We make jointed robot limbs and need a planetary geared joint motor with its drive electronics built in.
We are a precision turning shop with one bench for assembly by hand.

1. Volume is 3,000 a year. Works cost should stay under €130 each, and no single tool may cost more than €10,000.
2. At the output: 2.05 N·m continuously at 150 rpm, 5.6 N·m at stall for up to 2 s, and 228 rpm top speed.
3. The reduction is 10:1, because our motion software is written for it.
4. Supply is 24 V, at most 55 W at the continuous point. Power and CAN come through one plug, removable with the motor mounted.
5. It holds 2 kg at 100 mm from the axis in any attitude. The output face also withstands 500 N sideways or 125 N along the axis.
6. The output turns endlessly. With power off, the limb must move by hand; it may drop.
7. Lost motion at the output is at most 20 arcminutes, and position is read to 0.01° or finer. The limb has a stop and can home against it at power-up.
8. Room is 60 mm across and 45 mm long. Mass is at most 270 g.
9. It bolts to existing links:
   - rear link: six M2.5 screws on a 48 mm circle round a 42 mm opening, with a 15 mm wide cable notch midway between two screws;
   - front link, on other limbs: six M2.5 on a 45 mm circle;
   - driven link: six M3 on an 18 mm circle and three 3 mm dowels on a 12 mm circle.
10. It works at −10 to +60 °C and is protected to IP54. The aluminium link may be used as a heat sink.
11. The electronics must be replaceable without opening the gears.

**Design reasoning**

**What the motor itself must give**

With 10:1 and a gear efficiency I take as 90%, the rotor must give 2.05/(10 × 0.9) = 0.23 N·m continuously and 0.62 N·m at stall, and turn at 2,280 rpm. Two kilograms at 100 mm is 1.96 N·m, only 4% under the continuous rating. With the axis upright the same load tilts the output instead, and the bearings must carry that too.

I choose an outer rotor round a 43 mm stator with a 10 mm stack. At stall the air gap carries 0.62 N·m/21.65 mm = 29 N over about 1,360 mm², or 21 kPa, which is moderate. An inner rotor would fit in 60 mm: a 57 mm stator with the same slot depth leaves a 41 mm bore. Its ring has 1.4 times the area and needs an eighth more length, so a wound stator of 56 g grows to about 88 g. With the wider can, that takes a motor whose pieces already tally near 257 g over the 270 g limit.

The stator has 24 teeth and faces 28 magnets across a 0.3 mm gap. I buy the core bonded and epoxy-coated, and we wind 22 turns of 0.35 mm wire on each tooth. Phase-to-phase resistance is 1.9 Ω. I estimate 2.7 A crest at the continuous point, so copper loss is 1.5 × 2.7² × 0.95 = 10 W cold, and about 14 W with the winding at 120 °C.

**Ten turns into one, in one layer**

Two gear stages would add gears, pins and meshes, which cost money and lost motion. One stage with a fixed ring does it: sun 12, planets 48, ring 108 teeth, so 1 + 108/12 = 10. Sun and ring have 120 teeth together, which divides by three, so three planets space evenly. At module 0.3 the planets sit 9 mm from the axis.

I would like the gears inside the stator. Even if the can grew to 60 mm, the stator bore would grow from 27 to only 34 mm, and the ring gear's body is 36 mm. So the gears lie in front of the motor.

At stall each planet pin carries 5.6/(3 × 0.009) = 207 N. The planets run on oiled bronze bushes: 207 N over 3 × 4 mm is 17 MPa at stall, and 6 MPa at the continuous point. Needle rollers would run easier, but the cost aim decides for bushes. Sun and planets are hobbed and case-hardened 16MnCr5. The ring is broached in quenched and tempered 42CrMo4.

Each mesh has 0.028 mm of backlash and each bush 0.01 mm of play: 0.038/9 rad is 14.5 arcminutes.

**Keeping the link off the rotor**

The output runs in two thin 25 × 32 × 4 ball bearings, one on each side of the gears, with centres 10.5 mm apart. A crossed-roller bearing would take the tilt alone, but it would eat too much of €130. A 500 N side load at the output face puts 500 × 13.5/10.5 = 643 N on the front bearing, against a static rating of 840 N. The 2 kg load with the axis upright puts 1.96 N·m/10.5 mm = 187 N on each. Together they make 830 N. With thin washers beside the planets the centres would be only 8.5 mm apart, and the front bearing would carry 907 N, so each planet runs between two washers 1.2 mm thick.

The ring gear is also the spacer between the two bearings' flanges. A retainer with three M2 screws clamps the stack onto a step in the front plate. The ring's spigot centres it, and two 2 mm dowels in radial notches take its 5.04 N·m, 120 N each.

The carrier is a flange and a three-legged cage, both 7075, holding each pin at both ends. A picked shim takes out the bearings' end play. The rotor has its own pair of 5 × 13 × 4 bearings in the stator hub, so no link load reaches the air gap.

**Bar or castings**

A die-casting die for the can would exceed €10,000 and still leave the seats to machine. Housing, cap and front plate are therefore turned from 6061 bar, milled and black anodised. This asks for round seats on one axis. The rotor is a 7075 web pressed into a steel yoke. Only the terminal block, the cap gasket and the plug's rubber boot need moulds, and all three are small.

**Heat, wires and water**

Stator heat goes through the hub and rear wall into the link. Six MOSFETs on the board press a 2 mm silicone pad, squeezed to 1.6 mm, against the cap.

A 14-bit encoder chip under the board's centre reads a magnet on the rotor, 1.4 mm away. A second encoder at the output would give absolute position, but the limb can home, so I save its cost. The output angle is then ambiguous every 36° until homing.

Three phase wires and two thermistor leads end on five pins in a block on the stator, and the board plugs onto them. No cable crosses the moving joint. One latching four-way socket carries 24 V and CAN out through the gasket, towards the link's notch.

An O-ring seals the front plate, the output bearing's own seals close the front, and one moulded gasket closes cap and socket. The mounting holes are blind. The cap screws' holes go through the rear wall and are sealed by threadlocker, which must be renewed at each service.

**Building it**

The rotor bearings are bonded into the housing, then the wound stator onto its hub. The rotor goes in on a guide that resists the magnets, and a shim and clip hold it. The gearbox is built in the front plate, slid in over the sun and held by three radial M2.5 screws. Board, cap and label come last. For service, two cap screws and two board screws free the electronics; the gears stay shut.

**Check against the brief**

- Volume and tools: no die casting is used. Tool prices, the ring's broach included, are to be confirmed. Whether one bench can wind and assemble 3,000 a year isn't shown; the hours have to be worked out.
- Cost: not costed; parts and labour must be priced before release. Bar stock, bushes, plain ball bearings and a single encoder serve it.
- Continuous torque: to be tested, on a link that takes the heat. The front link is the worse case, because the heat must first run along the can's 1.5 mm wall.
- Stall torque: missed with a hot winding, otherwise to be tested. I estimate 7.6 A crest. The worst phase then makes 55 W, and its 4.5 g of copper rises at least 63 K in 2 s if no heat leaves. The firmware limits the time to 2 s, and cuts lasting current from 120 °C in the winding. At +60 °C even a rested winding would reach about 143 °C, so for a stall the firmware allows 170 °C, reckoned from the starting temperature because the thermistor lags; class H wire bears 180 °C. The full 2 s then needs a start below about 80 °C. From 120 °C, which continuous work may reach, only about 1 s is left. That misses the brief and stays open: the stator needs more copper, or the buyer must be asked to allow a shorter stall when hot.
- Top speed: I estimate 225 rpm at 24 V, 3 rpm short. The firmware weakens the field there, with about 0.15 A. To be tested.
- Ratio 10:1: met.
- Supply: 32 W output, 4 W gear loss and 14 W copper loss in a hot winding leave 5 W of the 55 W for iron and driver. To be tested.
- Plug: one socket faces the notch; reaching its latches with the motor mounted and the boot on is to be tested. Peak torque at speed may draw 6.7 A for 2 s through contacts rated at 6.5 A. The firmware holds it to 6.5 A, at the cost of a little torque at speed.
- 2 kg at 100 mm: to be tested. It needs 1.96 of the 2.05 N·m, with almost nothing left for the link's own weight, and standing still can heat one phase more than the others. I have yet to ask whether the 2 kg includes the link; if not, the motor needs a higher rating.
- 500 N sideways: met as a static limit, 643 against 840 N for this load alone. With the 2 kg tilting the output the same way, it is 643 + 187 = 830 N. This is only 1% under the rating, so smooth running after both loads is to be tested; if it is rough, larger bearings are needed. With the 500 N held steadily at top speed, I estimate only about 350 h of bearing life.
- 125 N axially: met. So light a bearing takes a quarter of its static rating along the axis, 210 N. Pushed inward, it is 42 N on each retainer screw, which clamps with about 250 N; pulled outward, it is as much on each radial screw.
- Endless turning: met.
- Moving by hand: to be tested. One stage and no brake serve it, and the limb drops when unpowered.
- Lost motion: the ring's notches are 0.03 mm wider than its dowels. If the clamped ring shifts, that adds 4.4 arcminutes, for about 19 in all. That is on nominal sizes only, so the tolerances must be added up before release, and it is to be tested.
- Position: met as resolution, 360°/16,384/10 = 0.002°. It is read at the rotor, so the lost motion is not seen.
- Room: met without the plug, 53.1 mm over the label and 40.4 mm over the cap screws. The plug with its boot has still to be fitted within the 60 mm.
- Mass: not fully shown. My tally of pieces comes to about 257 g, against 270 g; about 11 g of it is the price of the bearings' spacing. The boot, grease, glue and the board's small parts are not in it, and must be weighed against the 13 g left.
- Link patterns: met. The 40 mm cap passes the 42 mm opening.
- Temperature: to be tested.
- IP54: missed. The plug's own contacts are not sealed. It needs a rubber boot on the plug that presses on the gasket, since the socket stands only 0.8 mm out of it. The boot's shape, its fit in the notch and what holds it against the gasket have to be worked out, and it takes another small mould. The other seals are to be tested.
- Replaceable electronics: met.

The model that follows doesn't have the boot yet, and I hold back its release until that, the hot stall, the costing and the tolerances are settled; the firmware can wait, but its limits on time, current and temperature must work before the first motor is loaded.

design.py (build123d, millimetres) builds the pieces and their assembly, and ends with product, the parts list, where each made piece names the folder of its shop programs. Its other words: bodies: what moves as one, the first standing still; joins: how the copies of a body hold; joints: a tree, each at 0 in the pose drawn; couples: gears, screws, belts and cables; cables: drawn only; order: each copy with the way it comes from, and how far; show: about six seconds of the product at work; stands: false if it is held, hung or bolted down; mounted: what a wall, door or bench holds; planet: wheels on a carrier; part_of: the larger machine; in_place: wound, tied or threaded where it sits; carries: the load of its use; yearly: how many are made in a year; spec: the ratings, loads, sizes and flows of such a product; drives: what moves each axis; tools: tool points with their payload. Part 1 of 2:

FILE: design.py
"""Planetary geared joint motor, 53 x 40: outer-rotor motor, 10:1 stage, encoder and driver in one can."""

from math import acos, cos, degrees, pi, radians, sin, tan

from build123d import *


# Outside
BODY_D, BODY_H = 53, 34
CAP_D, CAP_H, CAP_WALL = 40, 6, 1.2
SEAM_Z = 2.5
PORT_W, PORT_DEPTH = 15, 2.2  # a link on the rear shoulder is notched as wide, for the plug
MOUNTS, REAR_PCD = 6, 48
CAP_SCREW_SPAN, CAP_SCREW_PROUD = 35.5, 0.4
SIDE_SCREW_Z, SIDE_SCREW_ANGLES, SIDE_SINK_D = 6.7, (270, 30, 150), 4.8
LABEL_W, LABEL_H, LABEL_T, LABEL_Z, LABEL_ANGLE = 13, 9, 0.1, 8, 202
EDGE, FINE_EDGE, LEAD_IN = 0.3, 0.2, 0.5

# Threads, and tapped holes as (thread, thread depth, drill depth)
M2, M2_5, M3 = 2, 2.5, 3
PITCH = {M2: 0.4, M2_5: 0.45, M3: 0.5}
CLEAR = {M2: 2.2, M2_5: 2.7}
M2_HEAD_D, M2_5_HEAD_D, M2_5_HEAD_RIM = 4.48, 4.4, 0.15  # ISO 10642, ISO 7046
M2_5_HEAD_H = M2_5_HEAD_RIM + (M2_5_HEAD_D - M2_5) / 2
M2_KEY, M2_KEY_DEPTH = 1.3, 0.9
PAN_D, PAN_H, PAN_BORE = 4, 1.6, 4.2  # ISO 7045 M2
CAP_HEAD_D, CAP_HEAD_H, CAP_HEAD_KEY, CAP_HEAD_BORE = 3.8, 2, 1.5, 4  # ISO 4762 M2
M2_RECESS, M2_5_RECESS, SIDE_RECESS_TURN = (2.2, 1.1), (2.7, 1.3), 60
CAP_SCREW_L, CAGE_SCREW_L, RING_SCREW_L, SIDE_SCREW_L, BOARD_SCREW_L = 10, 12, 8, 5, 4
REAR_TAP = (M2_5, 3.8, 4.5)  # blind, depth
FRONT_TAP, FRONT_PCD = (M2_5, 5, 6), 45
SIDE_TAP = (M2_5, 4.5, 5.3)
RING_TAP = (M2, 5.6, 6.3)
OUTPUT_TAP = (M3, 3.6, 4.4)
CAGE_TAP = (M2, 3.8, 4.4)
BOARD_TAP = (M2, 3.4, 4.1)

# Fits on the diameter
SLIP, DOWEL_PLAY, NOTCH_PLAY, PIN_PLAY, WASHER_PLAY, BEARING_BOND = 0.02, 0.02, 0.03, 0.01, 0.1, 0.02
PRESS, YOKE_PRESS, PIN_PRESS, BEARING_PRESS, SUN_PRESS = 0.03, 0.06, 0.02, 0.01, 0.025

# Gears
MODULE, PRESSURE_ANGLE, SHIFT = 0.3, 20, 0.3
BACKLASH = 0.028  # in each mesh; with the bushes' play, 14.5 arcmin at the output
SUN_TEETH, PLANET_TEETH, PLANETS = 12, 48, 3
RING_TEETH = SUN_TEETH + 2 * PLANET_TEETH
RATIO = 1 + RING_TEETH / SUN_TEETH
PIN_R = MODULE * (SUN_TEETH + PLANET_TEETH) / 2
SUN_D = MODULE * (SUN_TEETH + 2 + 2 * SHIFT)
PLANET_D = MODULE * (PLANET_TEETH + 2 - 2 * SHIFT)
PLANET_W, PLANET_FLOAT = 4, 0.1
PLANET_ANGLES = [k * 360 / PLANETS for k in range(PLANETS)]
SHANK_D, SHANK_L, SHANK_REAM, SHANK_DRILL = 3, 6, 6.6, (2.8, 7.2)
RING_BORE, RING_D, RING_FLANGE_D, RING_FLANGE_T, RING_RECESS_D = 31.7, 36, 45, 1.3, 34.4
RING_PCD, RING_SCREW_ANGLES, DOWEL_PCD, DOWEL_ANGLES = 40.5, (90, 210, 330), 42, (15, 195)
DOWEL_D, DOWEL_L, DOWEL_REAM, DOWEL_DRILL = 2, 6, 4.5, (1.8, 5.1)  # ISO 8734 m6 in reamed H7 holes, shut in by the bearing retainer
NOTCH_W, NOTCH_L = DOWEL_D + NOTCH_PLAY, 2  # length from the ring gear's rim to the centre of the round end
CLAMP_GAP = 0.2  # on both sides of the ring gear's flange, so that the ring screws bear on the output bearings alone

# Bearings as (bore, outside, width), flanges as (diameter, thickness)
OUTPUT_BEARING, OUTPUT_BEARING_FLANGE = (25, 32, 4), (34, 1)  # a pair, back to back, one on each side of the gears
ROTOR_BEARING, ROTOR_FLANGE, ROTOR_BEARING_GAP = (5, 13, 4), (15, 1), 0.8
INNER_RING = 0.32  # the inner ring's share of a bearing's section
BEARING_EDGE, SHIELD_GAP = 0.15, 0.03
PIN_D, PIN_L, BUSH_D, BUSH_PLAY = 3, 12, 5, 0.01
PIN_SEAT, PIN_DRILL, PIN_STOP_D, PIN_END_PLAY = 3, (2.8, 3.6), 2.5, 0.1
PLANET_BORE = BUSH_D - PRESS
WASHER_D, WASHER_T = 6, 1.2  # so thick that the output bearings' centres stand 10.5 apart
SHIM_D, SHIM_T, CARRIER_SHIM_T = 7, 0.2, 0.1
CLIP_GROOVE_D, CLIP_D, CLIP_T, CLIP_MOUTH, CLIP_PLAY = 3.2, 7, 0.6, 2.9, 0.05  # DIN 6799

# Carrier
FLANGE_D, FLANGE_T, FLANGE_PROUD, SUN_ROOM = 27, 1, 0.2, (6, 0.5)
OUTPUT_HOLES = 6
LINK_DOWELS, LINK_DOWEL_PCD, LINK_DOWEL_REAM, LINK_DOWEL_DRILL = 3, 12, 3.8, 4.4  # for ISO 8734 pins of 3 mm
LEG_H = PLANET_W + 2 * WASHER_T + PLANET_FLOAT
CAGE_BORE, CAGE_COLLAR_T, CAGE_SCREW_R, CAGE_SCREW_GRIP, PLANET_BAY_D = 10, 0.8, 9.8, 8.8, 15.3
LEG_ANGLES = [a + 180 / PLANETS for a in PLANET_ANGLES]
LEG_INSIDE_D, LEG_D = 15.6, 24.8

# Motor
SLOTS, POLES = 24, 28
STATOR_D, STATOR_BORE, STACK_H, SLOT_ROOT_D, SLOT_TOP_D = 43, 27, 10, 32.4, 41
TOOTH_W, SLOT_MOUTH, COAT_T = 2, 1.4, 0.15
TURNS, WIRE_D = 22, 0.35  # copper fills 35% of the bare slot; the teeth carry 1.3 T
END_TURN, END_TURN_R, COIL_R, COIL_GAP, LINK_RING = 1.3, 1, (SLOT_ROOT_D / 2 + COAT_T, 20.2), 0.7, (39, 40.2)
NTC_W, NTC_H, NTC_R, NTC_ANGLE, NTC_LEAD_D = 1.6, 3, 18, 90 + 180 / SLOTS, 0.2
AIR_GAP, MAGNET_T, MAGNET_W, MAGNET_H, YOKE_WALL = 0.3, 1, 3, 10, 1
MAGNET_BORE = STATOR_D + 2 * AIR_GAP
YOKE_BORE = MAGNET_BORE + 2 * MAGNET_T
YOKE_D = YOKE_BORE + 2 * YOKE_WALL
WEB_T, WEB_RIM_BORE, WEB_RIM_H, FINGER_H, MAGNET_SLOT_W = 0.8, 43.8, 1.8, 1, 3.1
YOKE_H, WEB_H = WEB_RIM_H + MAGNET_H, WEB_T + WEB_RIM_H + FINGER_H
DISH_BORE, DISH_D, DISH_T, WEB_HUB_D = 27.8, 30.6, 1, 12
SHAFT_HEAD_D, SEAT_D, ABUTMENT_D, RUN_GAP = 8, 7, 6.2, 0.3
SHAFT_END = 1
STUB_D, STUB_L, STUB_HOLE, HOLDER_D, HOLDER_FLOOR, HOLDER_CUP = 1.5, 2.5, 3, 7.6, 0.5, 1.5
SENSE_D, SENSE_H, GLUE_PLAY = 6, 2, 0.04

# The stator's plug: three phase pins with the thermistor's two between them
TERMINAL_D, TERMINAL_L, TERMINAL_TAIL, TERMINAL_R, TERMINAL_PITCH = 1, 8, 0.9, 15.4, 13.5
TERMINAL_ANGLES = [90 - (k - 2) * TERMINAL_PITCH for k in range(5)]
BLOCK_W, BLOCK_T, BLOCK_SPAN, BLOCK_PLAY = 3, 2, 70, 0.2
BLOCK_ENDS = (90 - BLOCK_SPAN / 2, 90 + BLOCK_SPAN / 2)
POST_D, POST_H, POST_R, PEG_D, PEG_L, INDEX_HOLE_D = 2, 1.25, 15.1, 1.2, 1.5, 1.3
RECEPTACLE_D, RECEPTACLE_L, RECEPTACLE_RIM = 1.85, 3, (2.3, 0.4)

# Seals
CORD, CORD_GAP, GROOVE_W, GROOVE_LAND = 1, 0.8, 1.3, 1.4
SEAL_BORE, SEAL_RAMP, SEAL_RIM_PLAY = 49.5, 20, 0.1  # smaller than the spigot, so that the O-ring passes the screw holes untouched
O_RING_BORE, SEAL_RIM_BORE, SEAL_RIM_H = SEAL_BORE - 2 * CORD, 46.2, 4
GASKET_T, GASKET_EAR, GASKET_EAR_T, GASKET_CORNER_R = 2.2, 1, 0.8, 0.5
GASKET_SQUEEZE, GASKET_GRIP = 0.5, 0.2

# Housing inside
CAN_BORE, SHOULDER_T, COIL_ROOM_D, REAR_WALL = 50, 5.2, 43, 1.6
HUB_COLLAR_D, HUB_RECESS_D, WELL_D = 29.5, 24, 19
CAP_BORE, CAP_FLATS, CAP_CORNER_R = CAP_D - 2 * CAP_WALL, 31.2, 3.5
DECK_H, DECK_D, DECK_FLATS, DECK_CORNER_R = 1.1, CAP_BORE - 2 * CORD_GAP, CAP_FLATS - 2 * CORD_GAP, CAP_CORNER_R - CORD_GAP
POCKET = (21, 33, 6)

# Driver
BOARD_D, BOARD_FLATS, BOARD_FRONT, BOARD_T = 36.6, 30.6, 16, 1.2
BOARD_SCREWS = [(-12.6, 0), (12.6, 0)]
BOARD_TERMINAL_HOLE_D = 1.9
FET_W, FET_H, FET_PITCH, FET_Y = 3.3, 0.9, 4, 10
FETS = [((k - 2.5) * FET_PITCH, FET_Y) for k in range(6)]
ENCODER_W, ENCODER_H = 3, 0.9
SOCKET_W, SOCKET_L, SOCKET_H, SOCKET_FRONT = 12, 7.5, 2, 19  # Molex Pico-Lock 2.0, 4 ways; its mouth stands outside the gasket
TONGUE_W, TONGUE_CORNER_R, POTTING_FRONT, POTTING_L = 13, 0.5, 18.5, 8.5
PLUG_W, PLUG_L, PLUG_H, PLUG_PITCH, CONTACT_W = 10.6, 5, 1.5, 2, 0.5
PAD_L, PAD_W, PAD_T, PAD_CORNER_R = 24, 4, 2, 1

# Levels above the output face
PLATE_Z = FLANGE_PROUD
CAGE_Z = FLANGE_T + OUTPUT_BEARING[2]
LEG_TOP = CAGE_Z + LEG_H
RETAINER_Z = LEG_TOP + OUTPUT_BEARING_FLANGE[1]
RETAINER_TOP = LEG_TOP + OUTPUT_BEARING[2]
RING_TOP = RETAINER_Z - CLAMP_GAP
PLATE_TOP = RING_TOP - RING_FLANGE_T - CLAMP_GAP
O_RING_Z = PLATE_TOP + SEAL_RIM_H - GROOVE_LAND - GROOVE_W / 2
PLANET_Z = CAGE_Z + WASHER_T + PLANET_FLOAT / 2
SHAFT_Z = LEG_TOP + RUN_GAP
CAGE_TOP = RETAINER_TOP + CARRIER_SHIM_T + CAGE_COLLAR_T
WEB_Z = RETAINER_TOP + RUN_GAP
STACK_Z = WEB_Z + WEB_T + WEB_RIM_H
COAT_TOP = STACK_Z + STACK_H + COAT_T
BLOCK_Z = COAT_TOP + POST_H
LOW_BEARING_Z = WEB_Z + WEB_H + RUN_GAP
HIGH_BEARING_TOP = LOW_BEARING_Z + 2 * ROTOR_BEARING[2] + ROTOR_BEARING_GAP
CLIP_Z = HIGH_BEARING_TOP + SHIM_T
SHAFT_TOP = CLIP_Z + CLIP_T + SHAFT_END
PORT_Z = BODY_H - PORT_DEPTH
BOARD_Z = BODY_H + DECK_H
BOARD_TOP = BOARD_Z + BOARD_T
ROOF_Z = BODY_H + CAP_H - CAP_WALL

# Lengths that follow from the levels
CAN_H = BODY_H - SEAM_Z
RAMP_DEPTH, RAMP_L = BODY_H - PLATE_TOP, (CAN_BORE - SEAL_BORE) / 2 / tan(radians(SEAL_RAMP))
CEILING_DEPTH = PORT_DEPTH + REAR_WALL
HUB_DEPTH, COLLAR_DEPTH = BODY_H - STACK_Z, BODY_H - COAT_TOP
HUB_FACE_DEPTH = BODY_H - LOW_BEARING_Z - ROTOR_FLANGE[1]
WELL_DEPTH = BODY_H - HIGH_BEARING_TOP + ROTOR_FLANGE[1]
PLATE_H, PLATE_RIM, PLATE_STEP = PLATE_TOP - PLATE_Z, SEAM_Z - PLATE_Z, CAGE_Z - OUTPUT_BEARING_FLANGE[1] - PLATE_Z
SPIGOT_H = PLATE_H - LEAD_IN
RING_H, RETAINER_T, CAGE_H = RING_TOP - CAGE_Z, RETAINER_TOP - RETAINER_Z, CAGE_TOP - CAGE_Z
PIN_SOCKET = PIN_L - PIN_SEAT - LEG_H + PIN_END_PLAY
SUN_W, DISH_H = SHAFT_Z - CAGE_Z, CAGE_TOP + RUN_GAP - WEB_Z
SHAFT_L, SHAFT_HEAD, SEAT_L = SHAFT_TOP - SHAFT_Z, WEB_Z + DISH_H - SHAFT_Z, WEB_H - DISH_H
GASKET_H, CORD_Z = ROOF_Z - PORT_Z, BODY_H + DECK_H / 2

UP = (Align.CENTER, Align.CENTER, Align.MIN)
DOWN = (Align.CENTER, Align.CENTER, Align.MAX)


def polar(r, angle):
    return r * cos(radians(angle)), r * sin(radians(angle))


TERMINALS = [polar(TERMINAL_R, a) for a in TERMINAL_ANGLES]
POSTS = [polar(POST_R, a) for a in BLOCK_ENDS]


def radial(r, angle, z):
    """A place on the side wall whose z axis points outward."""
    return Plane((*polar(r, angle), z), x_dir=(0, 0, 1), z_dir=(*polar(1, angle), 0)).location


def section(*corners):
    """Half section of a turned piece, from (diameter, z) corners."""
    with BuildSketch(Plane.XZ) as sketch:
        with BuildLine():
            Polyline([(d / 2, z) for d, z in corners], close=True)
        make_face()
    return sketch.sketch


def rims(piece, *places):
    """The circular edges at (diameter, z)."""
    return [e for e in piece.edges().filter_by(GeomType.CIRCLE) for d, z in places
            if abs(e.radius - d / 2) < 1e-4 and abs(e.arc_center.Z - z) < 1e-4]


def mouth(d):
    """The lead-in chamfer of a hole that goes down from z = 0."""
    with BuildPart() as cone:
        Cone(d / 2 - FINE_EDGE, d / 2 + FINE_EDGE, 2 * FINE_EDGE, align=DOWN)
    return cone.part


def tapped(thread, depth, drilled):
    """A blind tapped hole with a flat floor, down from z = 0."""
    with BuildPart() as hole:
        Cylinder(thread / 2, depth, align=DOWN)
        Cylinder((thread - PITCH[thread]) / 2, drilled, align=DOWN)
        Cone(thread / 2, thread / 2 + FINE_EDGE, FINE_EDGE, align=DOWN)
    return hole.part


def flank(teeth, shift, thicker, root_d, tip_d, steps=4):
    """(radius, half angle) up one involute flank; thicker is added to the tooth at the pitch circle."""
    alpha = radians(PRESSURE_ANGLE)
    base = MODULE * teeth / 2 * cos(alpha)
    at_base = (pi / 2 + 2 * shift * tan(alpha) + thicker / MODULE) / teeth + tan(alpha) - alpha
    low, high = (tan(acos(min(1, 2 * base / d))) for d in (root_d, tip_d))
    rolls = [low + (high - low) * k / steps for k in range(steps + 1)]
    radii = [base * (1 + roll ** 2) ** 0.5 for roll in rolls]
    return [(r, degrees(at_base - roll + acos(base / r))) for r, roll in zip(radii, rolls)]


def gear(teeth, shift, thicker, root_d, tip_d):
    """Outline of an involute gear with a tooth on +x."""
    side, pitch = flank(teeth, shift, thicker, root_d, tip_d), 360 / teeth
    start_r, foot = side[0]
    with BuildLine() as tooth:
        for hand in (-1, 1):
            Spline([polar(r, hand * half) for r, half in side])
            if start_r - root_d / 2 > 1e-6:  # radial below the base circle
                Line(polar(root_d / 2, hand * foot), polar(start_r, hand * foot))
        CenterArc((0, 0), tip_d / 2, -side[-1][1], 2 * side[-1][1])
        CenterArc((0, 0), root_d / 2, foot, pitch - 2 * foot)
    with BuildSketch() as sketch:
        make_face([edge.rotate(Axis.Z, k * pitch) for k in range(teeth) for edge in tooth.edges()])
    return sketch.sketch


# Tooth forms as (teeth, shift, thicker, root diameter, tip diameter); inner teeth are given by their gaps
SUN_FORM = (SUN_TEETH, SHIFT, -BACKLASH / 2, SUN_D - 4.5 * MODULE, SUN_D)
PLANET_FORM = (PLANET_TEETH, -SHIFT, -BACKLASH / 2, PLANET_D - 4.5 * MODULE, PLANET_D)
RING_FORM = (RING_TEETH, -SHIFT, BACKLASH / 2, RING_BORE, MODULE * (RING_TEETH + 2.5 - 2 * SHIFT))


def flatted(d, flats, corner):
    """A circle with two flats across x."""
    with BuildSketch() as sketch:
        Circle(d / 2)
        Rectangle(flats, 2 * d, mode=Mode.INTERSECT)
        fillet(sketch.vertices(), corner)
    return sketch.sketch


def block_outline(play=0):
    """The terminal block from above."""
    with BuildLine() as middle:
        CenterArc((0, 0), TERMINAL_R, BLOCK_ENDS[0], BLOCK_SPAN)
    with BuildSketch() as sketch:
        SlotArc(middle.edge(), BLOCK_W + play)
    return sketch.sketch


def make_housing():
    """The can with its stator hub; origin on the rear mounting shoulder."""
    hub_d, seat_d = STATOR_BORE - GLUE_PLAY, ROTOR_BEARING[1] + BEARING_BOND
    with BuildPart() as housing:
        revolve(section(
            (BODY_D, 0), (BODY_D, -CAN_H), (CAN_BORE, -CAN_H), (CAN_BORE, -RAMP_DEPTH), (SEAL_BORE, RAMP_L - RAMP_DEPTH),
            (SEAL_BORE, -SHOULDER_T), (COIL_ROOM_D, -SHOULDER_T), (COIL_ROOM_D, -CEILING_DEPTH), (HUB_COLLAR_D, -CEILING_DEPTH),
            (HUB_COLLAR_D, -COLLAR_DEPTH), (hub_d, -COLLAR_DEPTH), (hub_d, -HUB_DEPTH), (HUB_RECESS_D, -HUB_DEPTH),
            (HUB_RECESS_D, -HUB_FACE_DEPTH), (seat_d, -HUB_FACE_DEPTH), (seat_d, -WELL_DEPTH), (WELL_D, -WELL_DEPTH), (WELL_D, 0)), Axis.Z)
        chamfer(rims(housing, (BODY_D, 0), (CAN_BORE, -CAN_H), (hub_d, -HUB_DEPTH), (seat_d, -HUB_FACE_DEPTH), (seat_d, -WELL_DEPTH)), EDGE)
        chamfer(rims(housing, (BODY_D, -CAN_H)), FINE_EDGE)
        # The deck carries the board, and the cap's gasket round it
        extrude(flatted(DECK_D, DECK_FLATS, DECK_CORNER_R), DECK_H)
        with BuildSketch(Plane.XY.offset(-PORT_DEPTH)):
            RectangleRounded(*POCKET)
            Rectangle(PORT_W, BODY_D, align=(Align.CENTER, Align.MAX))
        extrude(amount=PORT_DEPTH + DECK_H, mode=Mode.SUBTRACT)
        with PolarLocations(REAR_PCD / 2, MOUNTS):
            add(tapped(*REAR_TAP), mode=Mode.SUBTRACT)
        with GridLocations(CAP_SCREW_SPAN, 0, 2, 1):
            Cylinder(M2 / 2, CEILING_DEPTH, align=DOWN, mode=Mode.SUBTRACT)
        with Locations(*[(*at, DECK_H) for at in BOARD_SCREWS]):
            add(tapped(*BOARD_TAP), mode=Mode.SUBTRACT)
        # The terminal block enters this slot, and so clocks the stator
        with BuildSketch(Plane.XY.offset(DECK_H)):
            add(block_outline(BLOCK_PLAY))
        extrude(amount=-DECK_H - COLLAR_DEPTH, mode=Mode.SUBTRACT)
        with Locations(*[radial(BODY_D / 2, a, SIDE_SCREW_Z - BODY_H) for a in SIDE_SCREW_ANGLES]):
            CounterSinkHole(CLEAR[M2_5] / 2, SIDE_SINK_D / 2, BODY_D - CAN_BORE, 90)
    return housing.part


def make_cap():
    with BuildPart() as cap:
        Cylinder(CAP_D / 2, CAP_H, align=UP)
        chamfer(rims(cap, (CAP_D, CAP_H)), EDGE)
        extrude(flatted(CAP_BORE, CAP_FLATS, CAP_CORNER_R), CAP_H - CAP_WALL, mode=Mode.SUBTRACT)
        chamfer(cap.faces().sort_by(Axis.Z)[0].inner_wires()[0].edges(), EDGE)
        Box(PORT_W, CAP_D, CAP_H - CAP_WALL, align=(Align.CENTER, Align.MAX, Align.MIN), mode=Mode.SUBTRACT)
        with Locations((0, 0, CAP_H)), GridLocations(CAP_SCREW_SPAN, 0, 2, 1):
            CounterSinkHole(CLEAR[M2] / 2, M2_HEAD_D / 2 - CAP_SCREW_PROUD, CAP_H, 90)
    return cap.part


def make_front_plate():
    """Seats the front bearing, the ring gear and the bearing retainer; origin on the front mounting face."""
    spigot_d, rim_d, seat_d, top = CAN_BORE - SLIP, SEAL_BORE - SEAL_RIM_PLAY, OUTPUT_BEARING[1] + BEARING_BOND, PLATE_H + SEAL_RIM_H
    with BuildPart() as plate:
        revolve(section(
            (seat_d, 0), (BODY_D, 0), (BODY_D, PLATE_RIM), (spigot_d, PLATE_RIM), (spigot_d, SPIGOT_H), (rim_d, PLATE_H), (rim_d, top),
            (SEAL_RIM_BORE, top), (SEAL_RIM_BORE, PLATE_H), (RING_D, PLATE_H), (RING_D, PLATE_STEP), (seat_d, PLATE_STEP)), Axis.Z)
        chamfer(rims(plate, (BODY_D, 0), (BODY_D, PLATE_RIM), (seat_d, 0)), FINE_EDGE)
        chamfer(rims(plate, (RING_D, PLATE_H), (seat_d, PLATE_STEP), (rim_d, top), (SEAL_RIM_BORE, top)), EDGE)
        # The O-ring's groove lies inboard of the side screws
        with BuildSketch(Plane.XY.offset(O_RING_Z - PLATE_Z)):
            Circle(BODY_D / 2)
            Circle(SEAL_BORE / 2 - CORD_GAP, mode=Mode.SUBTRACT)
        extrude(amount=GROOVE_W / 2, both=True, mode=Mode.SUBTRACT)
        with Locations(Rot(X=180)), PolarLocations(FRONT_PCD / 2, MOUNTS):
            add(tapped(*FRONT_TAP), mode=Mode.SUBTRACT)
        with Locations(*[(*polar(RING_PCD / 2, a), PLATE_H) for a in RING_SCREW_ANGLES]):
            add(tapped(*RING_TAP), mode=Mode.SUBTRACT)
        with Locations(*[(*polar(DOWEL_PCD / 2, a), PLATE_H) for a in DOWEL_ANGLES]):
            CounterBoreHole(DOWEL_DRILL[0] / 2, DOWEL_D / 2, DOWEL_REAM, DOWEL_DRILL[1])
            add(mouth(DOWEL_D), mode=Mode.SUBTRACT)
        with Locations(*[radial(CAN_BORE / 2, a, SIDE_SCREW_Z - PLATE_Z) for a in SIDE_SCREW_ANGLES]):
            add(tapped(*SIDE_TAP), mode=Mode.SUBTRACT)
    return plate.part


def make_ring_gear():
    """Also the spacer between the output bearings' flanges. Its spigot centres it; two dowels in radial notches take only its torque."""
    spigot_d, under = RING_D - SLIP, RING_H - RING_FLANGE_T
    with BuildPart() as ring:
        revolve(section(
            (0, 0), (spigot_d, 0), (spigot_d, under), (RING_FLANGE_D, under), (RING_FLANGE_D, RING_H), (RING_RECESS_D, RING_H),
            (RING_RECESS_D, LEG_H), (0, LEG_H)), Axis.Z)
        chamfer(rims(ring, (spigot_d, 0), (RING_FLANGE_D, under)), EDGE)
        extrude(gear(*RING_FORM), LEG_H, mode=Mode.SUBTRACT)
        with PolarLocations(RING_PCD / 2, len(RING_SCREW_ANGLES), RING_SCREW_ANGLES[0]):
            Hole(CLEAR[M2] / 2)
        with BuildSketch(Plane.XY.offset(under)), PolarLocations(RING_FLANGE_D / 2, len(DOWEL_ANGLES), DOWEL_ANGLES[0]):
            SlotCenterToCenter(2 * NOTCH_L, NOTCH_W)
        extrude(amount=RING_FLANGE_T, mode=Mode.SUBTRACT)
    return ring.part


def make_bearing_retainer():
    """Seats the rear output bearing, and clamps both bearings' flanges and the ring gear onto the front plate's step."""
    pilot_d, seat_d = SEAL_RIM_BORE - SLIP, OUTPUT_BEARING[1] + BEARING_BOND
    with BuildPart() as retainer:
        Cylinder(pilot_d / 2, RETAINER_T, align=UP)
        Hole(seat_d / 2)
        chamfer(rims(retainer, (pilot_d, 0), (seat_d, 0)), EDGE)
        with Locations(*[(*polar(RING_PCD / 2, a), RETAINER_T) for a in RING_SCREW_ANGLES]):
            CounterBoreHole(CLEAR[M2] / 2, PAN_BORE / 2, PAN_H, RETAINER_T)
    return retainer.part


def make_output_flange():
    journal_d = OUTPUT_BEARING[0] + BEARING_PRESS
    with BuildPart() as flange:
        revolve(section((0, 0), (FLANGE_D, 0), (FLANGE_D, FLANGE_T), (journal_d, FLANGE_T), (journal_d, CAGE_Z), (0, CAGE_Z)), Axis.Z)
        chamfer(rims(flange, (FLANGE_D, 0), (journal_d, CAGE_Z)), EDGE)
        # All holes are blind, so that grease stays in and water out
        with Locations((0, 0, CAGE_Z)):
            Hole(SUN_ROOM[0] / 2, SUN_ROOM[1])
            with PolarLocations(PIN_R, PLANETS):
                CounterBoreHole(PIN_DRILL[0] / 2, (PIN_D - PIN_PRESS) / 2, PIN_SEAT, PIN_DRILL[1])
                add(mouth(PIN_D), mode=Mode.SUBTRACT)
            with PolarLocations(CAGE_SCREW_R, PLANETS, LEG_ANGLES[0]):
                add(tapped(*CAGE_TAP), mode=Mode.SUBTRACT)
        with Locations(Rot(X=180)):
            with PolarLocations(PIN_R, OUTPUT_HOLES, 180 / OUTPUT_HOLES):
                add(tapped(*OUTPUT_TAP), mode=Mode.SUBTRACT)
            with PolarLocations(LINK_DOWEL_PCD / 2, LINK_DOWELS, 180 / LINK_DOWELS):
                CounterBoreHole(PIN_DRILL[0] / 2, (PIN_D + DOWEL_PLAY) / 2, LINK_DOWEL_REAM, LINK_DOWEL_DRILL)
                add(mouth(PIN_D), mode=Mode.SUBTRACT)
    return flange.part


def make_carrier_cage():
    """The carrier's rear journal, on three legs; its collar and the flange's draw the two inner rings together."""
    journal_d, under = OUTPUT_BEARING[0] + BEARING_PRESS, CAGE_H - CAGE_COLLAR_T
    with BuildPart() as cage:
        revolve(section(
            (LEG_INSIDE_D, 0), (LEG_D, 0), (LEG_D, LEG_H), (journal_d, LEG_H + EDGE), (journal_d, under), (FLANGE_D, under),
            (FLANGE_D, CAGE_H), (CAGE_BORE, CAGE_H), (CAGE_BORE, LEG_H), (LEG_INSIDE_D, LEG_H)), Axis.Z)
        chamfer(rims(cage, (LEG_D, 0), (CAGE_BORE, CAGE_H)), EDGE)
        with PolarLocations(PIN_R, PLANETS):
            Cylinder(PLANET_BAY_D / 2, LEG_H, align=UP, mode=Mode.SUBTRACT)
            Hole(PIN_STOP_D / 2)  # the step keeps the pin from the rotor
            with Locations((0, 0, LEG_H)):
                Cylinder((PIN_D + PIN_PLAY) / 2, PIN_SOCKET, align=UP, mode=Mode.SUBTRACT)
                add(mouth(PIN_D), rotation=(180, 0, 0), mode=Mode.SUBTRACT)
        with Locations((0, 0, CAGE_H)), PolarLocations(CAGE_SCREW_R, PLANETS, LEG_ANGLES[0]):
            CounterBoreHole(CLEAR[M2] / 2, CAP_HEAD_BORE / 2, CAGE_H - CAGE_SCREW_GRIP, CAGE_H)
    return cage.part


def make_planet():
    with BuildPart() as planet:
        Cylinder(PLANET_D / 2 + FINE_EDGE, PLANET_W, align=UP)
        chamfer(planet.edges().filter_by(GeomType.CIRCLE), FINE_EDGE + EDGE)  # the teeth slide into mesh
        extrude(gear(*PLANET_FORM), PLANET_W, mode=Mode.INTERSECT)
        Hole(PLANET_BORE / 2)
        chamfer(rims(planet, (PLANET_BORE, 0), (PLANET_BORE, PLANET_W)), EDGE)
    return planet.part


def make_sun():
    """A pinion on a round shank, which holds it for hobbing and is pressed into the rotor shaft."""
    shank_d = SHANK_D + SUN_PRESS
    with BuildPart() as sun:
        Cylinder(SUN_D / 2 + FINE_EDGE, SUN_W, align=UP)
        chamfer(rims(sun, (SUN_D + 2 * FINE_EDGE, 0)), FINE_EDGE + EDGE)  # the teeth slide into mesh
        extrude(gear(*SUN_FORM), SUN_W, mode=Mode.INTERSECT)
        with Locations((0, 0, SUN_W)):
            Cylinder(shank_d / 2, SHANK_L, align=UP)
        chamfer(rims(sun, (shank_d, SUN_W + SHANK_L)), EDGE)
    return sun.part


def make_rotor_shaft():
    seat_d, journal_d = SEAT_D + PRESS, ROTOR_BEARING[0] - BEARING_BOND
    seat_top, abutment, groove = SHAFT_HEAD + SEAT_L, LOW_BEARING_Z - SHAFT_Z, CLIP_Z - SHAFT_Z
    with BuildPart() as shaft:
        revolve(section(
            (0, 0), (SHAFT_HEAD_D, 0), (SHAFT_HEAD_D, SHAFT_HEAD), (seat_d, SHAFT_HEAD), (seat_d, seat_top), (ABUTMENT_D, seat_top),
            (ABUTMENT_D, abutment), (journal_d, abutment), (journal_d, groove - CLIP_PLAY), (CLIP_GROOVE_D, groove - CLIP_PLAY),
            (CLIP_GROOVE_D, groove + CLIP_T), (journal_d, groove + CLIP_T), (journal_d, SHAFT_L), (0, SHAFT_L)), Axis.Z)
        chamfer(rims(shaft, (SHAFT_HEAD_D, 0), (seat_d, seat_top)), EDGE)
        chamfer(rims(shaft, (journal_d, SHAFT_L)), FINE_EDGE)
        with Locations(Rot(X=180)):
            CounterBoreHole(SHANK_DRILL[0] / 2, SHANK_D / 2, SHANK_REAM, SHANK_DRILL[1])
            add(mouth(SHANK_D), mode=Mode.SUBTRACT)
        with Locations((0, 0, SHAFT_L)):
            Hole(STUB_D / 2, STUB_HOLE)
    return shaft.part


def make_rotor_web():
    """A closed dish that keeps the grease from the winding; the fingers on its rim space the magnets."""
    rim_d, dish_top = YOKE_BORE + YOKE_PRESS, DISH_H + DISH_T
    with BuildPart() as web:
        revolve(section(
            (DISH_BORE, 0), (YOKE_D, 0), (YOKE_D, WEB_T), (rim_d, WEB_T), (rim_d, WEB_H), (WEB_RIM_BORE, WEB_H), (WEB_RIM_BORE, WEB_T),
            (DISH_D, WEB_T), (DISH_D, dish_top), (WEB_HUB_D, dish_top), (WEB_HUB_D, WEB_H), (SEAT_D, WEB_H), (SEAT_D, DISH_H),
            (DISH_BORE, DISH_H)), Axis.Z)
        chamfer(rims(web, (rim_d, WEB_H)), EDGE)
        chamfer(rims(web, (SEAT_D, DISH_H)), FINE_EDGE)
        with BuildSketch(Plane.XY.offset(WEB_H)):
            with PolarLocations(YOKE_BORE / 2, POLES):
                Rectangle(4 * MAGNET_T, MAGNET_SLOT_W)
        extrude(amount=-FINGER_H, mode=Mode.SUBTRACT)
    return web.part


def make_rotor_yoke():
    with BuildPart() as yoke:
        Cylinder(YOKE_D / 2, YOKE_H, align=UP)
        Hole(YOKE_BORE / 2)
        chamfer(rims(yoke, (YOKE_BORE, 0)), EDGE)
    return yoke.part


def make_terminal_block():
    """Stands on the stator core on two pegged posts; the wires are soldered to the pins' tails between them. Origin on the motor's axis."""
    with BuildPart() as block:
        extrude(block_outline(), BLOCK_T)
        chamfer(block.faces().sort_by(Axis.Z)[-1].edges(), LEAD_IN)
        with Locations(*POSTS):
            Cylinder(POST_D / 2, POST_H, align=DOWN)
            Cylinder(PEG_D / 2, POST_H + PEG_L, align=DOWN)
        chamfer(rims(block, (PEG_D, -POST_H - PEG_L)), FINE_EDGE)
        with Locations(*TERMINALS):
            Hole(TERMINAL_D / 2)
    return block.part


def make_magnet_holder():
    stub_d, cup_d, top = STUB_D - GLUE_PLAY, SENSE_D + GLUE_PLAY, HOLDER_FLOOR + HOLDER_CUP
    with BuildPart() as holder:
        revolve(section(
            (0, -STUB_L), (stub_d, -STUB_L), (stub_d, 0), (HOLDER_D, 0), (HOLDER_D, top), (cup_d, top),
            (cup_d, HOLDER_FLOOR), (0, HOLDER_FLOOR)), Axis.Z)
        chamfer(rims(holder, (stub_d, -STUB_L), (cup_d, top)), EDGE)
    return holder.part


def make_driver_board():
    """Its tongue carries the socket out through the gasket."""
    with BuildPart() as board:
        with BuildSketch() as outline:
            Circle(BOARD_D / 2)
            with Locations((0, -BOARD_FRONT)):
                Rectangle(BOARD_FLATS, BOARD_D, align=(Align.CENTER, Align.MIN), mode=Mode.INTERSECT)
            Rectangle(TONGUE_W, SOCKET_FRONT, align=(Align.CENTER, Align.MAX))
            fillet(outline.vertices().filter_by_position(Axis.X, -PORT_W / 2, PORT_W / 2).filter_by(lambda v: v.Y < 0), TONGUE_CORNER_R)
            with Locations(*BOARD_SCREWS):
                Circle(CLEAR[M2] / 2, mode=Mode.SUBTRACT)
            with Locations(*TERMINALS):
                Circle(BOARD_TERMINAL_HOLE_D / 2, mode=Mode.SUBTRACT)
        extrude(amount=BOARD_T)
    return board.part


def make_thermal_pad():
    with BuildPart() as pad:
        with BuildSketch():
            RectangleRounded(PAD_L, PAD_W, PAD_CORNER_R)
        extrude(amount=PAD_T)
    return pad.part


def gasket_opening():
    """On the back of the gasket's wall."""
    with BuildSketch(Plane.XZ.offset(BOARD_FRONT)) as sketch, Locations((0, BOARD_Z + (BOARD_T - SOCKET_H) / 2 - CORD_Z)):
        RectangleRounded(TONGUE_W - GASKET_GRIP, BOARD_T + SOCKET_H - GASKET_GRIP, FINE_EDGE)
    return sketch.sketch


def make_cap_gasket():
    """A cord round the deck, and a wall in the window that grips the board's tongue with the potted socket. Origin in the cord's plane."""
    back = Plane.XZ.offset(BOARD_FRONT)
    with BuildPart() as gasket:
        with BuildSketch(Plane.XZ), Locations(((DECK_FLATS + CORD) / 2, 0)):
            Circle(CORD / 2)
        sweep(path=flatted(DECK_D + CORD, DECK_FLATS + CORD, DECK_CORNER_R + CORD / 2).wire())
        Box(PORT_W, CAP_D, 2 * CORD, align=(Align.CENTER, Align.MAX, Align.CENTER), mode=Mode.SUBTRACT)
        with BuildSketch(back), Locations((0, PORT_Z + GASKET_H / 2 - CORD_Z)):
            RectangleRounded(PORT_W + GASKET_SQUEEZE, GASKET_H + GASKET_SQUEEZE, GASKET_CORNER_R)
        extrude(amount=GASKET_T)
        with BuildSketch(back):
            Rectangle(PORT_W + 2 * GASKET_EAR, ROOF_Z - CORD_Z, align=(Align.CENTER, Align.MIN))
        extrude(amount=GASKET_EAR_T)
        extrude(gasket_opening(), GASKET_T, mode=Mode.SUBTRACT)
    return gasket.part


# Bought parts

def stator_outline(coat=0):
    """Teeth and yoke; the coat grows into the slots, and leaves bore and rim bare."""
    with BuildSketch() as sketch:
        Circle(STATOR_D / 2 - coat)
        Circle(SLOT_TOP_D / 2 - coat, mode=Mode.SUBTRACT)
        with PolarLocations(SLOT_TOP_D / 2, SLOTS, 180 / SLOTS):
            Rectangle(2 * (STATOR_D - SLOT_TOP_D), SLOT_MOUTH - 2 * coat, mode=Mode.SUBTRACT)
        Circle(SLOT_ROOT_D / 2 + coat)
        with PolarLocations((STATOR_D + SLOT_TOP_D) / 4, SLOTS):
            Rectangle((SLOT_TOP_D - STATOR_BORE) / 2, TOOTH_W + 2 * coat, align=(Align.MAX, Align.CENTER))
        Circle(STATOR_BORE / 2 + coat, mode=Mode.SUBTRACT)
        with Locations(*POSTS):
            Circle(INDEX_HOLE_D / 2 + coat, mode=Mode.SUBTRACT)
    return sketch.sketch


def make_stator_core():
    """The bonded stack, drawn as one body."""
    with BuildPart() as core:
        extrude(stator_outline(), STACK_H)
    return core.part


def make_slot_insulation():
    """The epoxy coat in the core's slots and on its ends; origin under the stack."""
    with BuildPart() as coat:
        with BuildSketch(Plane.XY.offset(-COAT_T)):
            add(stator_outline(COAT_T))
        extrude(amount=STACK_H + 2 * COAT_T)
        add(make_stator_core(), mode=Mode.SUBTRACT)
    return coat.part


def make_winding():
    """24 coils and the ring of wire that links them in star; origin under the stack."""
    half_pitch = radians(180 / SLOTS)
    side = [(r, r * tan(half_pitch) - COIL_GAP / 2 / cos(half_pitch)) for r in COIL_R]
    with BuildPart() as coil:
        with BuildSketch(Plane.XY.offset(-END_TURN)):
            Polygon(*[(x, -y) for x, y in side], *side[::-1], align=None)
        extrude(amount=STACK_H + 2 * END_TURN)
        fillet(coil.edges().filter_by(Plane.YZ, reverse=True), END_TURN_R)
        with Locations((0, 0, -COAT_T)):
            Box(STATOR_D, TOOTH_W + 2 * COAT_T, STACK_H + 2 * COAT_T, align=UP, mode=Mode.SUBTRACT)
    with BuildPart() as winding:
        with BuildSketch(Plane.XY.offset(STACK_H + END_TURN / 3)):
            Circle(LINK_RING[1] / 2)
            Circle(LINK_RING[0] / 2, mode=Mode.SUBTRACT)
        extrude(amount=END_TURN / 2)
        with PolarLocations(0, SLOTS):
            add(coil.part)
    return winding.part


def make_thermistor():
    """Lies in a slot, between two coils; origin where its leads leave."""
    with BuildPart() as thermistor:
        Box(NTC_W, COIL_GAP - GLUE_PLAY, NTC_H, align=DOWN)
    return thermistor.part


def make_receptacle():
    """Origin on the board's underside; its contact fingers are left out"""
    rim_d, rim_t = RECEPTACLE_RIM
    with BuildPart() as receptacle:
        Cylinder(RECEPTACLE_D / 2, RECEPTACLE_L - rim_t, align=UP)
        Cylinder(rim_d / 2, rim_t, align=DOWN)
        Hole(TERMINAL_D / 2)
        chamfer(rims(receptacle, (TERMINAL_D, -rim_t)), EDGE)
    return receptacle.part


def make_rotor_magnet():
    """An arc segment; origin on the rotor's axis."""
    with BuildPart() as magnet:
        with BuildSketch():
            Circle(YOKE_BORE / 2 - GLUE_PLAY / 2)
            Circle(MAGNET_BORE / 2, mode=Mode.SUBTRACT)
            Rectangle(YOKE_D, MAGNET_W, align=(Align.MIN, Align.CENTER), mode=Mode.INTERSECT)
        extrude(amount=MAGNET_H)
    return magnet.part


def make_ring(bore, outside, width):
    with BuildPart() as ring:
        Cylinder(outside / 2, width, align=UP)
        Hole(bore / 2)
    return ring.part


def make_o_ring():
    with BuildPart() as ring:
        Torus((O_RING_BORE + CORD) / 2, CORD / 2)
    return ring.part


def make_inner_ring(bore, outside, width):
    with BuildPart() as ring:
        Cylinder((bore + INNER_RING * (outside - bore)) / 2, width, align=UP)
        Hole(bore / 2)
        chamfer(rims(ring, (bore, 0), (bore, width)), BEARING_EDGE)
    return ring.part


def make_outer_ring(bore, outside, width, flange=None):
    """With the balls and shields."""
    with BuildPart() as ring:
        Cylinder(outside / 2, width, align=UP)
        chamfer(rims(ring, (outside, 0), (outside, width)), BEARING_EDGE)
        if flange:
            Cylinder(flange[0] / 2, flange[1], align=UP)
        Hole((bore + INNER_RING * (outside - bore)) / 2 + SHIELD_GAP)
    return ring.part


def make_pin(d, length, edge):
    with BuildPart() as pin:
        Cylinder(d / 2, length, align=UP)
        chamfer(pin.edges().filter_by(GeomType.CIRCLE), edge)
    return pin.part


def cross_recess(span, depth):
    with BuildPart() as recess:
        with PolarLocations(0, 2, 0, 180):
            Box(span, span / 4, depth, align=DOWN)
        Box(span / 2, span / 2, depth, align=DOWN, rotation=(0, 0, 45))
        Cone(span / 5, span / 2, depth, align=DOWN, mode=Mode.INTERSECT)
    return recess.part


def make_countersunk_screw(length):
    """ISO 10642 M2."""
    with BuildPart() as screw:
        revolve(section((0, 0), (M2_HEAD_D, 0), (M2, (M2 - M2_HEAD_D) / 2), (M2, -length), (0, -length)), Axis.Z)
        chamfer(rims(screw, (M2, -length)), FINE_EDGE)
        with BuildSketch():
            RegularPolygon(M2_KEY / 2, 6, major_radius=False)
        extrude(amount=-M2_KEY_DEPTH, mode=Mode.SUBTRACT)
    return screw.part


def make_side_screw():
    """ISO 7046 M2.5, cross recess."""
    with BuildPart() as screw:
        revolve(section((0, 0), (M2_5_HEAD_D, 0), (M2_5_HEAD_D, -M2_5_HEAD_RIM), (M2_5, -M2_5_HEAD_H),
                        (M2_5, -SIDE_SCREW_L), (0, -SIDE_SCREW_L)), Axis.Z)
        chamfer(rims(screw, (M2_5, -SIDE_SCREW_L)), EDGE)
        add(cross_recess(*M2_5_RECESS), rotation=(0, 0, SIDE_RECESS_TURN), mode=Mode.SUBTRACT)
    return screw.part


def make_pan_screw(length):
    """ISO 7045 M2, cross recess."""
    with BuildPart() as screw:
        Cylinder(PAN_D / 2, PAN_H, align=UP)
        fillet(rims(screw, (PAN_D, PAN_H)), PAN_H / 2)
        Cylinder(M2 / 2, length, align=DOWN)
        chamfer(rims(screw, (M2, -length)), FINE_EDGE)
        with Locations((0, 0, PAN_H)):
            add(cross_recess(*M2_RECESS), mode=Mode.SUBTRACT)
    return screw.part


def make_cap_head_screw(length):
    """ISO 4762 M2."""
    with BuildPart() as screw:
        Cylinder(CAP_HEAD_D / 2, CAP_HEAD_H, align=UP)
        Cylinder(M2 / 2, length, align=DOWN)
        chamfer(rims(screw, (CAP_HEAD_D, CAP_HEAD_H), (M2, -length)), FINE_EDGE)
        with BuildSketch(Plane.XY.offset(CAP_HEAD_H)):
            RegularPolygon(CAP_HEAD_KEY / 2, 6, major_radius=False)
        extrude(amount=-CAP_HEAD_H / 2, mode=Mode.SUBTRACT)
    return screw.part


def make_chip(width, height):
    with BuildPart() as chip:
        Box(width, width, height, align=UP)
    return chip.part


def make_socket():
    """Hangs under the board; origin at the top of its mouth, which faces -y."""
    behind = (Align.CENTER, Align.MIN, Align.CENTER)
    with BuildPart() as socket:
        with Locations((0, 0, -SOCKET_H / 2)):
            Box(SOCKET_W, SOCKET_L, SOCKET_H, align=behind)
            Box(PLUG_W, PLUG_L, PLUG_H, align=behind, mode=Mode.SUBTRACT)
        with Locations((0, PLUG_L / 2, -SOCKET_H / 2)), GridLocations(PLUG_PITCH, 0, 4, 1):
            Box(CONTACT_W, PLUG_L / 2, CONTACT_W, align=behind)
    return socket.part


def make_potting():
    """Closes the socket's back and sides against the board; origin as the socket's."""
    behind = (Align.CENTER, Align.MIN, Align.MAX)
    with BuildPart() as potting:
        with Locations((0, SOCKET_FRONT - POTTING_FRONT)):
            Box(TONGUE_W, POTTING_L, SOCKET_H, align=behind)
        Box(SOCKET_W, SOCKET_L, SOCKET_H, align=behind, mode=Mode.SUBTRACT)
    return potting.part


def make_clip():
    with BuildPart() as clip:
        with BuildSketch():
            Circle(CLIP_D / 2)
            Circle(CLIP_GROOVE_D / 2, mode=Mode.SUBTRACT)
            Rectangle(CLIP_D, CLIP_MOUTH, align=(Align.MIN, Align.CENTER), mode=Mode.SUBTRACT)
        extrude(amount=CLIP_T)
    return clip.part


def make_label():
    """Wrapped on the can; origin on the can's axis."""
    with BuildPart() as label:
        Cylinder(BODY_D / 2 + LABEL_T, 2 * LABEL_H, rotation=(0, 0, 180))
        Cylinder(BODY_D / 2, 2 * LABEL_H, rotation=(0, 0, 180), mode=Mode.SUBTRACT)
        with BuildSketch(Plane.YZ):
            Ellipse(LABEL_W / 2, LABEL_H / 2)
        extrude(amount=BODY_D, mode=Mode.INTERSECT)
    return label.part

if __name__ == "__main__":
    magnet, planet, side_screw = make_rotor_magnet(), make_planet(), make_side_screw()
    cap_screw, cage_screw = make_countersunk_screw(CAP_SCREW_L), make_cap_head_screw(CAGE_SCREW_L)
    ring_screw, board_screw = map(make_pan_screw, (RING_SCREW_L, BOARD_SCREW_L))
    mosfet, terminal, receptacle = make_chip(FET_W, FET_H), make_pin(TERMINAL_D, TERMINAL_L, FINE_EDGE), make_receptacle()
    pin, dowel = make_pin(PIN_D, PIN_L, FINE_EDGE), make_pin(DOWEL_D, DOWEL_L, FINE_EDGE)
    bush, washer = make_ring(PIN_D + BUSH_PLAY, BUSH_D, PLANET_W), make_ring(PIN_D + WASHER_PLAY, WASHER_D, WASHER_T)
    rotor_inner, rotor_outer = make_inner_ring(*ROTOR_BEARING), make_outer_ring(*ROTOR_BEARING, ROTOR_FLANGE)
    output_inner, output_outer = make_inner_ring(*OUTPUT_BEARING), make_outer_ring(*OUTPUT_BEARING, OUTPUT_BEARING_FLANGE)
    pins = [polar(PIN_R, a) for a in PLANET_ANGLES]
    rotor_seats = [Pos(Z=LOW_BEARING_Z), Pos(Z=HIGH_BEARING_TOP) * Rot(X=180)]
    output_seats = [Pos(Z=CAGE_Z) * Rot(X=180), Pos(Z=LEG_TOP)]
    side_screw_r = BODY_D / 2 - (SIDE_SINK_D - M2_5_HEAD_D) / 2 + M2_5_HEAD_RIM
    assembly = Compound(children=[
        Pos(Z=BODY_H) * make_housing(),  # Housing-1
        Pos(Z=BODY_H) * make_cap(),  # Cap-1
        Pos(Z=PLATE_Z) * make_front_plate(),  # Front plate-1
        Pos(Z=O_RING_Z) * make_o_ring(),  # O-ring-1
        *[Pos(hand * CAP_SCREW_SPAN / 2, 0, BODY_H + CAP_H + CAP_SCREW_PROUD) * cap_screw for hand in (-1, 1)],  # Cap screw
        *[radial(side_screw_r, a, SIDE_SCREW_Z) * side_screw for a in SIDE_SCREW_ANGLES],  # Side screw
        Pos(Z=LABEL_Z) * Rot(Z=LABEL_ANGLE) * make_label(),  # Label-1
        *[seat * output_outer for seat in output_seats],  # Output bearing outer
        *[seat * output_inner for seat in output_seats],  # Output bearing inner
        Pos(Z=RETAINER_Z) * make_bearing_retainer(),  # Bearing retainer-1
        Pos(Z=CAGE_Z) * make_ring_gear(),  # Ring gear-1
        *[Pos(*polar(DOWEL_PCD / 2, a), PLATE_TOP - DOWEL_REAM) * dowel for a in DOWEL_ANGLES],  # Dowel
        *[Pos(*polar(RING_PCD / 2, a), RETAINER_TOP - PAN_H) * ring_screw for a in RING_SCREW_ANGLES],  # Ring screw
        Pos(Z=0) * make_output_flange(),  # Output flange-1
        Pos(Z=CAGE_Z) * make_carrier_cage(),  # Carrier cage-1
        *[Pos(*polar(CAGE_SCREW_R, a), CAGE_Z + CAGE_SCREW_GRIP) * cage_screw for a in LEG_ANGLES],  # Cage screw
        *[Pos(*at, CAGE_Z - PIN_SEAT) * pin for at in pins],  # Planet pin
        *[Pos(*at, z) * washer for z in (CAGE_Z, LEG_TOP - WASHER_T) for at in pins],  # Thrust washer
        *[Pos(*at, PLANET_Z) * planet for at in pins],  # Planet gear
        *[Pos(*at, PLANET_Z) * bush for at in pins],  # Planet bush
        Pos(Z=RETAINER_TOP) * make_ring(OUTPUT_BEARING[0] + WASHER_PLAY, FLANGE_D, CARRIER_SHIM_T),  # Carrier shim-1
        Pos(Z=CAGE_Z) * Rot(Z=180 / SUN_TEETH) * make_sun(),  # Sun gear-1
        Pos(Z=SHAFT_Z) * make_rotor_shaft(),  # Rotor shaft-1
        Pos(Z=WEB_Z) * make_rotor_web(),  # Rotor web-1
        Pos(Z=WEB_Z + WEB_T) * make_rotor_yoke(),  # Rotor yoke-1
        *[Pos(Z=STACK_Z) * Rot(Z=k * 360 / POLES) * magnet for k in range(POLES)],  # Rotor magnet
        Pos(Z=STACK_Z) * make_stator_core(),  # Stator core-1
        Pos(Z=STACK_Z) * make_slot_insulation(),  # Slot insulation-1
        Pos(Z=STACK_Z) * make_winding(),  # Stator winding-1
        Pos(*polar(NTC_R, NTC_ANGLE), STACK_Z + STACK_H) * Rot(Z=NTC_ANGLE) * make_thermistor(),  # Winding thermistor-1
        Pos(Z=BLOCK_Z) * make_terminal_block(),  # Terminal block-1
        *[Pos(*at, BLOCK_Z - TERMINAL_TAIL) * terminal for at in TERMINALS],  # Terminal pin
        *[Pos(*at, BOARD_Z) * receptacle for at in TERMINALS],  # Pin receptacle
        *[seat * rotor_outer for seat in rotor_seats],  # Rotor bearing outer
        *[seat * rotor_inner for seat in rotor_seats],  # Rotor bearing inner
        Pos(Z=HIGH_BEARING_TOP) * make_ring(ROTOR_BEARING[0] + WASHER_PLAY, SHIM_D, SHIM_T),  # Shaft shim-1
        Pos(Z=CLIP_Z) * make_clip(),  # Shaft clip-1
        Pos(Z=SHAFT_TOP) * make_magnet_holder(),  # Magnet holder-1
        Pos(Z=SHAFT_TOP + HOLDER_FLOOR) * make_pin(SENSE_D, SENSE_H, FINE_EDGE),  # Encoder magnet-1
        Pos(Z=BOARD_Z) * make_driver_board(),  # Driver board-1
        Pos(Z=BOARD_Z - ENCODER_H) * make_chip(ENCODER_W, ENCODER_H),  # Encoder chip-1
        *[Pos(*at, BOARD_TOP) * mosfet for at in FETS],  # MOSFET
        Pos(0, -SOCKET_FRONT, BOARD_Z) * make_socket(),  # Socket-1
        Pos(0, -SOCKET_FRONT, BOARD_Z) * make_potting(),  # Socket potting-1
        *[Pos(*at, BOARD_TOP) * board_screw for at in BOARD_SCREWS],  # Board screw
        Pos(0, FET_Y, ROOF_Z - PAD_T) * make_thermal_pad(),  # Thermal pad-1
        Pos(Z=CORD_Z) * make_cap_gasket(),  # Cap gasket-1
    ])


def copies(name, count, first=1):
    return [f"{name}-{k}" for k in range(first, first + count)]


def made(folder, material, finish):
    return {"folder": folder, "material": material, "finish": finish}


def bought(name, material, finish, grams):
    return {"bought": name, "material": material, "finish": finish, "grams": grams}


def bearing(piece, name, outer_grams, inner_grams):
    return {f"{piece} {ring}": bought(name, "bearing steel 100Cr6", "steel", grams)
            for ring, grams in (("outer", outer_grams), ("inner", inner_grams))}


def put(names, way, travel):
    return {"put": [names] if isinstance(names, str) else names, "from": way, "travel": travel}


def rings(piece, k=1):
    return [f"{piece} outer-{k}", f"{piece} inner-{k}"]


def on_stator(r, angle, heading):
    """A point of a wire on its way to the pins' tails."""
    return ["housing", [*polar(r, angle), BLOCK_Z - TERMINAL_TAIL / 2], [*polar(1, heading), 0]]


REAR, FRONT = [0, 0, 1], [0, 0, -1]
ANODISED = "#252a30 anodised aluminium"
MAGNETS, MOSFETS = copies("Rotor magnet", POLES), copies("MOSFET", len(FETS))
TERMINAL_PINS, RECEPTACLES = copies("Terminal pin", len(TERMINALS)), copies("Pin receptacle", len(TERMINALS))
CORE = f"stator core 4310, {SLOTS} slots, bore {STATOR_BORE}: bonded 0.2 sheets of insulated silicon steel NO20, epoxy-coated {COAT_T} in class H"
NTC_EXIT = [["housing", [*polar(NTC_R, NTC_ANGLE), STACK_Z + STACK_H], REAR], on_stator(COIL_R[0], NTC_ANGLE, NTC_ANGLE + 180)]
EACH_PLANET = range(1, PLANETS + 1)
RATED_NM, PEAK_NM, TOP_RPM = 2.05, 5.6, 228

product = {
    "name": "Planetary geared joint motor, 53 mm, 10:1",
    "yearly": 3000,
    "pieces": {
        "Housing": made("housing", "aluminium 6061-T6", ANODISED),
        "Cap": made("cap", "aluminium 6061-T6", ANODISED),
        "Front plate": made("front_plate", "aluminium 6061-T6", ANODISED),
        "Output flange": made("output_flange", "aluminium 7075-T6", "aluminium"),
        "Carrier cage": made("carrier_cage", "aluminium 7075-T6", "aluminium"),
        "Ring gear": made("ring_gear", "alloy steel 42CrMo4", "steel"),  # quenched and tempered as sold, not nitrided
        "Planet gear": made("planet_gear", "case-hardening steel 16MnCr5", "steel"),
        "Sun gear": made("sun_gear", "case-hardening steel 16MnCr5", "steel"),
        "Bearing retainer": made("bearing_retainer", "aluminium 6061-T6", "aluminium"),
        "Rotor shaft": made("rotor_shaft", "alloy steel 42CrMo4", "steel"),
        "Rotor web": made("rotor_web", "aluminium 7075-T6", "aluminium"),
        "Rotor yoke": made("rotor_yoke", "structural steel S355", "zinc steel"),
        "Terminal block": made("terminal_block", "PBT-GF30 V0", "black plastic"),
        "Magnet holder": made("magnet_holder", "brass C360", "brass"),
        "Driver board": made("driver_board", "FR4", "black plastic"),
        "Thermal pad": made("thermal_pad", "silicone", "light blue rubber"),
        "Cap gasket": made("cap_gasket", "silicone", "black rubber"),
        # The core comes coated from a lamination maker, as one unit
        "Stator core": bought(CORE, "silicon steel", "steel", 41),
        "Slot insulation": bought(CORE, "epoxy", "green plastic", 1),
        # Only the wire is bought: the maker winds it on the coated core and varnishes it
        "Stator winding": bought(f"motor winding 24 V 55 W: class H enamelled copper wire {WIRE_D}, {SLOTS} coils of {TURNS} turns, star, 1.9 ohm, 0.75 mH",
                                 "copper", "copper", 13.6),
        "Winding thermistor": bought("leaded glass-coated NTC thermistor 10k, to 200 C", "glass", "black plastic", 0.02),
        "Terminal pin": bought(f"gold-plated knurled terminal pin {TERMINAL_D}x{TERMINAL_L}, 8 A", "phosphor bronze", "gold", 0.055),
        "Pin receptacle": bought(f"gold-plated solder-in spring receptacle for pins of {TERMINAL_D} mm, 8 A", "phosphor bronze", "gold", 0.05),
        "Rotor magnet": bought(f"NdFeB N35SH arc magnet {MAGNET_H} x {MAGNET_W} x {MAGNET_T}, north and south inward in turn", "NdFeB", "nickel", 0.22),
        "Encoder magnet": bought("NdFeB N35SH diametral magnet 6 x 2, to 150 C", "NdFeB", "nickel", 0.42),
        # Balls, cages and seals are counted with the outer rings
        **bearing("Output bearing", "sealed flanged ball bearing F6705-2RS C3 25x32x4", 5.4, 2.5),
        **bearing("Rotor bearing", "flanged ball bearing F695ZZ 5x13x4", 2.1, 0.6),
        "Planet pin": bought("hardened ground dowel pin ISO 8734 3x12", "bearing steel 100Cr6", "steel", 0.66),
        "Planet bush": bought("oiled sintered bronze bush 3x5x4", "sintered bronze", "bronze", 0.33),  # as pressed flush on a sizing mandrel
        "Thrust washer": bought("hardened spacer washer 3x6x1.2", "spring steel", "steel", 0.2),
        "Carrier shim": bought("bearing shim washer 25x27x0.1", "spring steel", "steel", 0.06),  # picked in steps of 0.02 to take the end play out of the pair
        "Shaft shim": bought("bearing shim washer 5x7x0.2", "spring steel", "steel", 0.03),  # picked from 0.1 to 0.4 to set the end play
        "Shaft clip": {"bought": "DIN6799 3.2"},
        "O-ring": {"bought": f"ORING {O_RING_BORE:g}x{CORD}", "material": "rubber FKM"},
        "Dowel": bought(f"hardened ground dowel pin ISO 8734 {DOWEL_D}x{DOWEL_L}", "bearing steel 100Cr6", "steel", 0.15),
        # All screws go in with threadlocker, which also seals the cap screws' through holes; it is not listed as a join
        "Cap screw": {"bought": f"ISO10642 M2x{CAP_SCREW_L}", "finish": "blackened steel"},
        "Cage screw": {"bought": f"ISO4762 M2x{CAGE_SCREW_L}"},
        "Ring screw": {"bought": f"ISO7045 M2x{RING_SCREW_L}"},  # tightened evenly to 0.1 N m
        "Board screw": {"bought": f"ISO7045 M2x{BOARD_SCREW_L}"},
        "Side screw": {**bought(f"countersunk cross-recess screw ISO 7046 M2.5x{SIDE_SCREW_L}", "stainless steel 304", "stainless steel", 0.22),
                       "threads": [{"male": True, "d": M2_5, "pitch": PITCH[M2_5], "from": [0, 0, -M2_5_HEAD_H], "to": [0, 0, -SIDE_SCREW_L]}]},
        "Encoder chip": bought("MA730 14-bit magnetic encoder chip 3.3 V, QFN 3x3", "epoxy", "black plastic", 0.03),
        "MOSFET": bought("CSD18543Q3A MOSFET 60 V 12 A, SON 3.3x3.3", "epoxy", "black plastic", 0.03),
        "Socket": bought("Molex Pico-Lock 205338-0004 socket, 4 ways, 6.5 A, keyed and latching", "PA6-GF30", "black plastic", 0.3),
        "Socket potting": bought("black thixotropic epoxy potting resin, to 150 C", "epoxy", "black plastic", 0.07),
        "Label": bought("oval self-adhesive label, blank", "PET", "grey plastic", 0.02),
    },
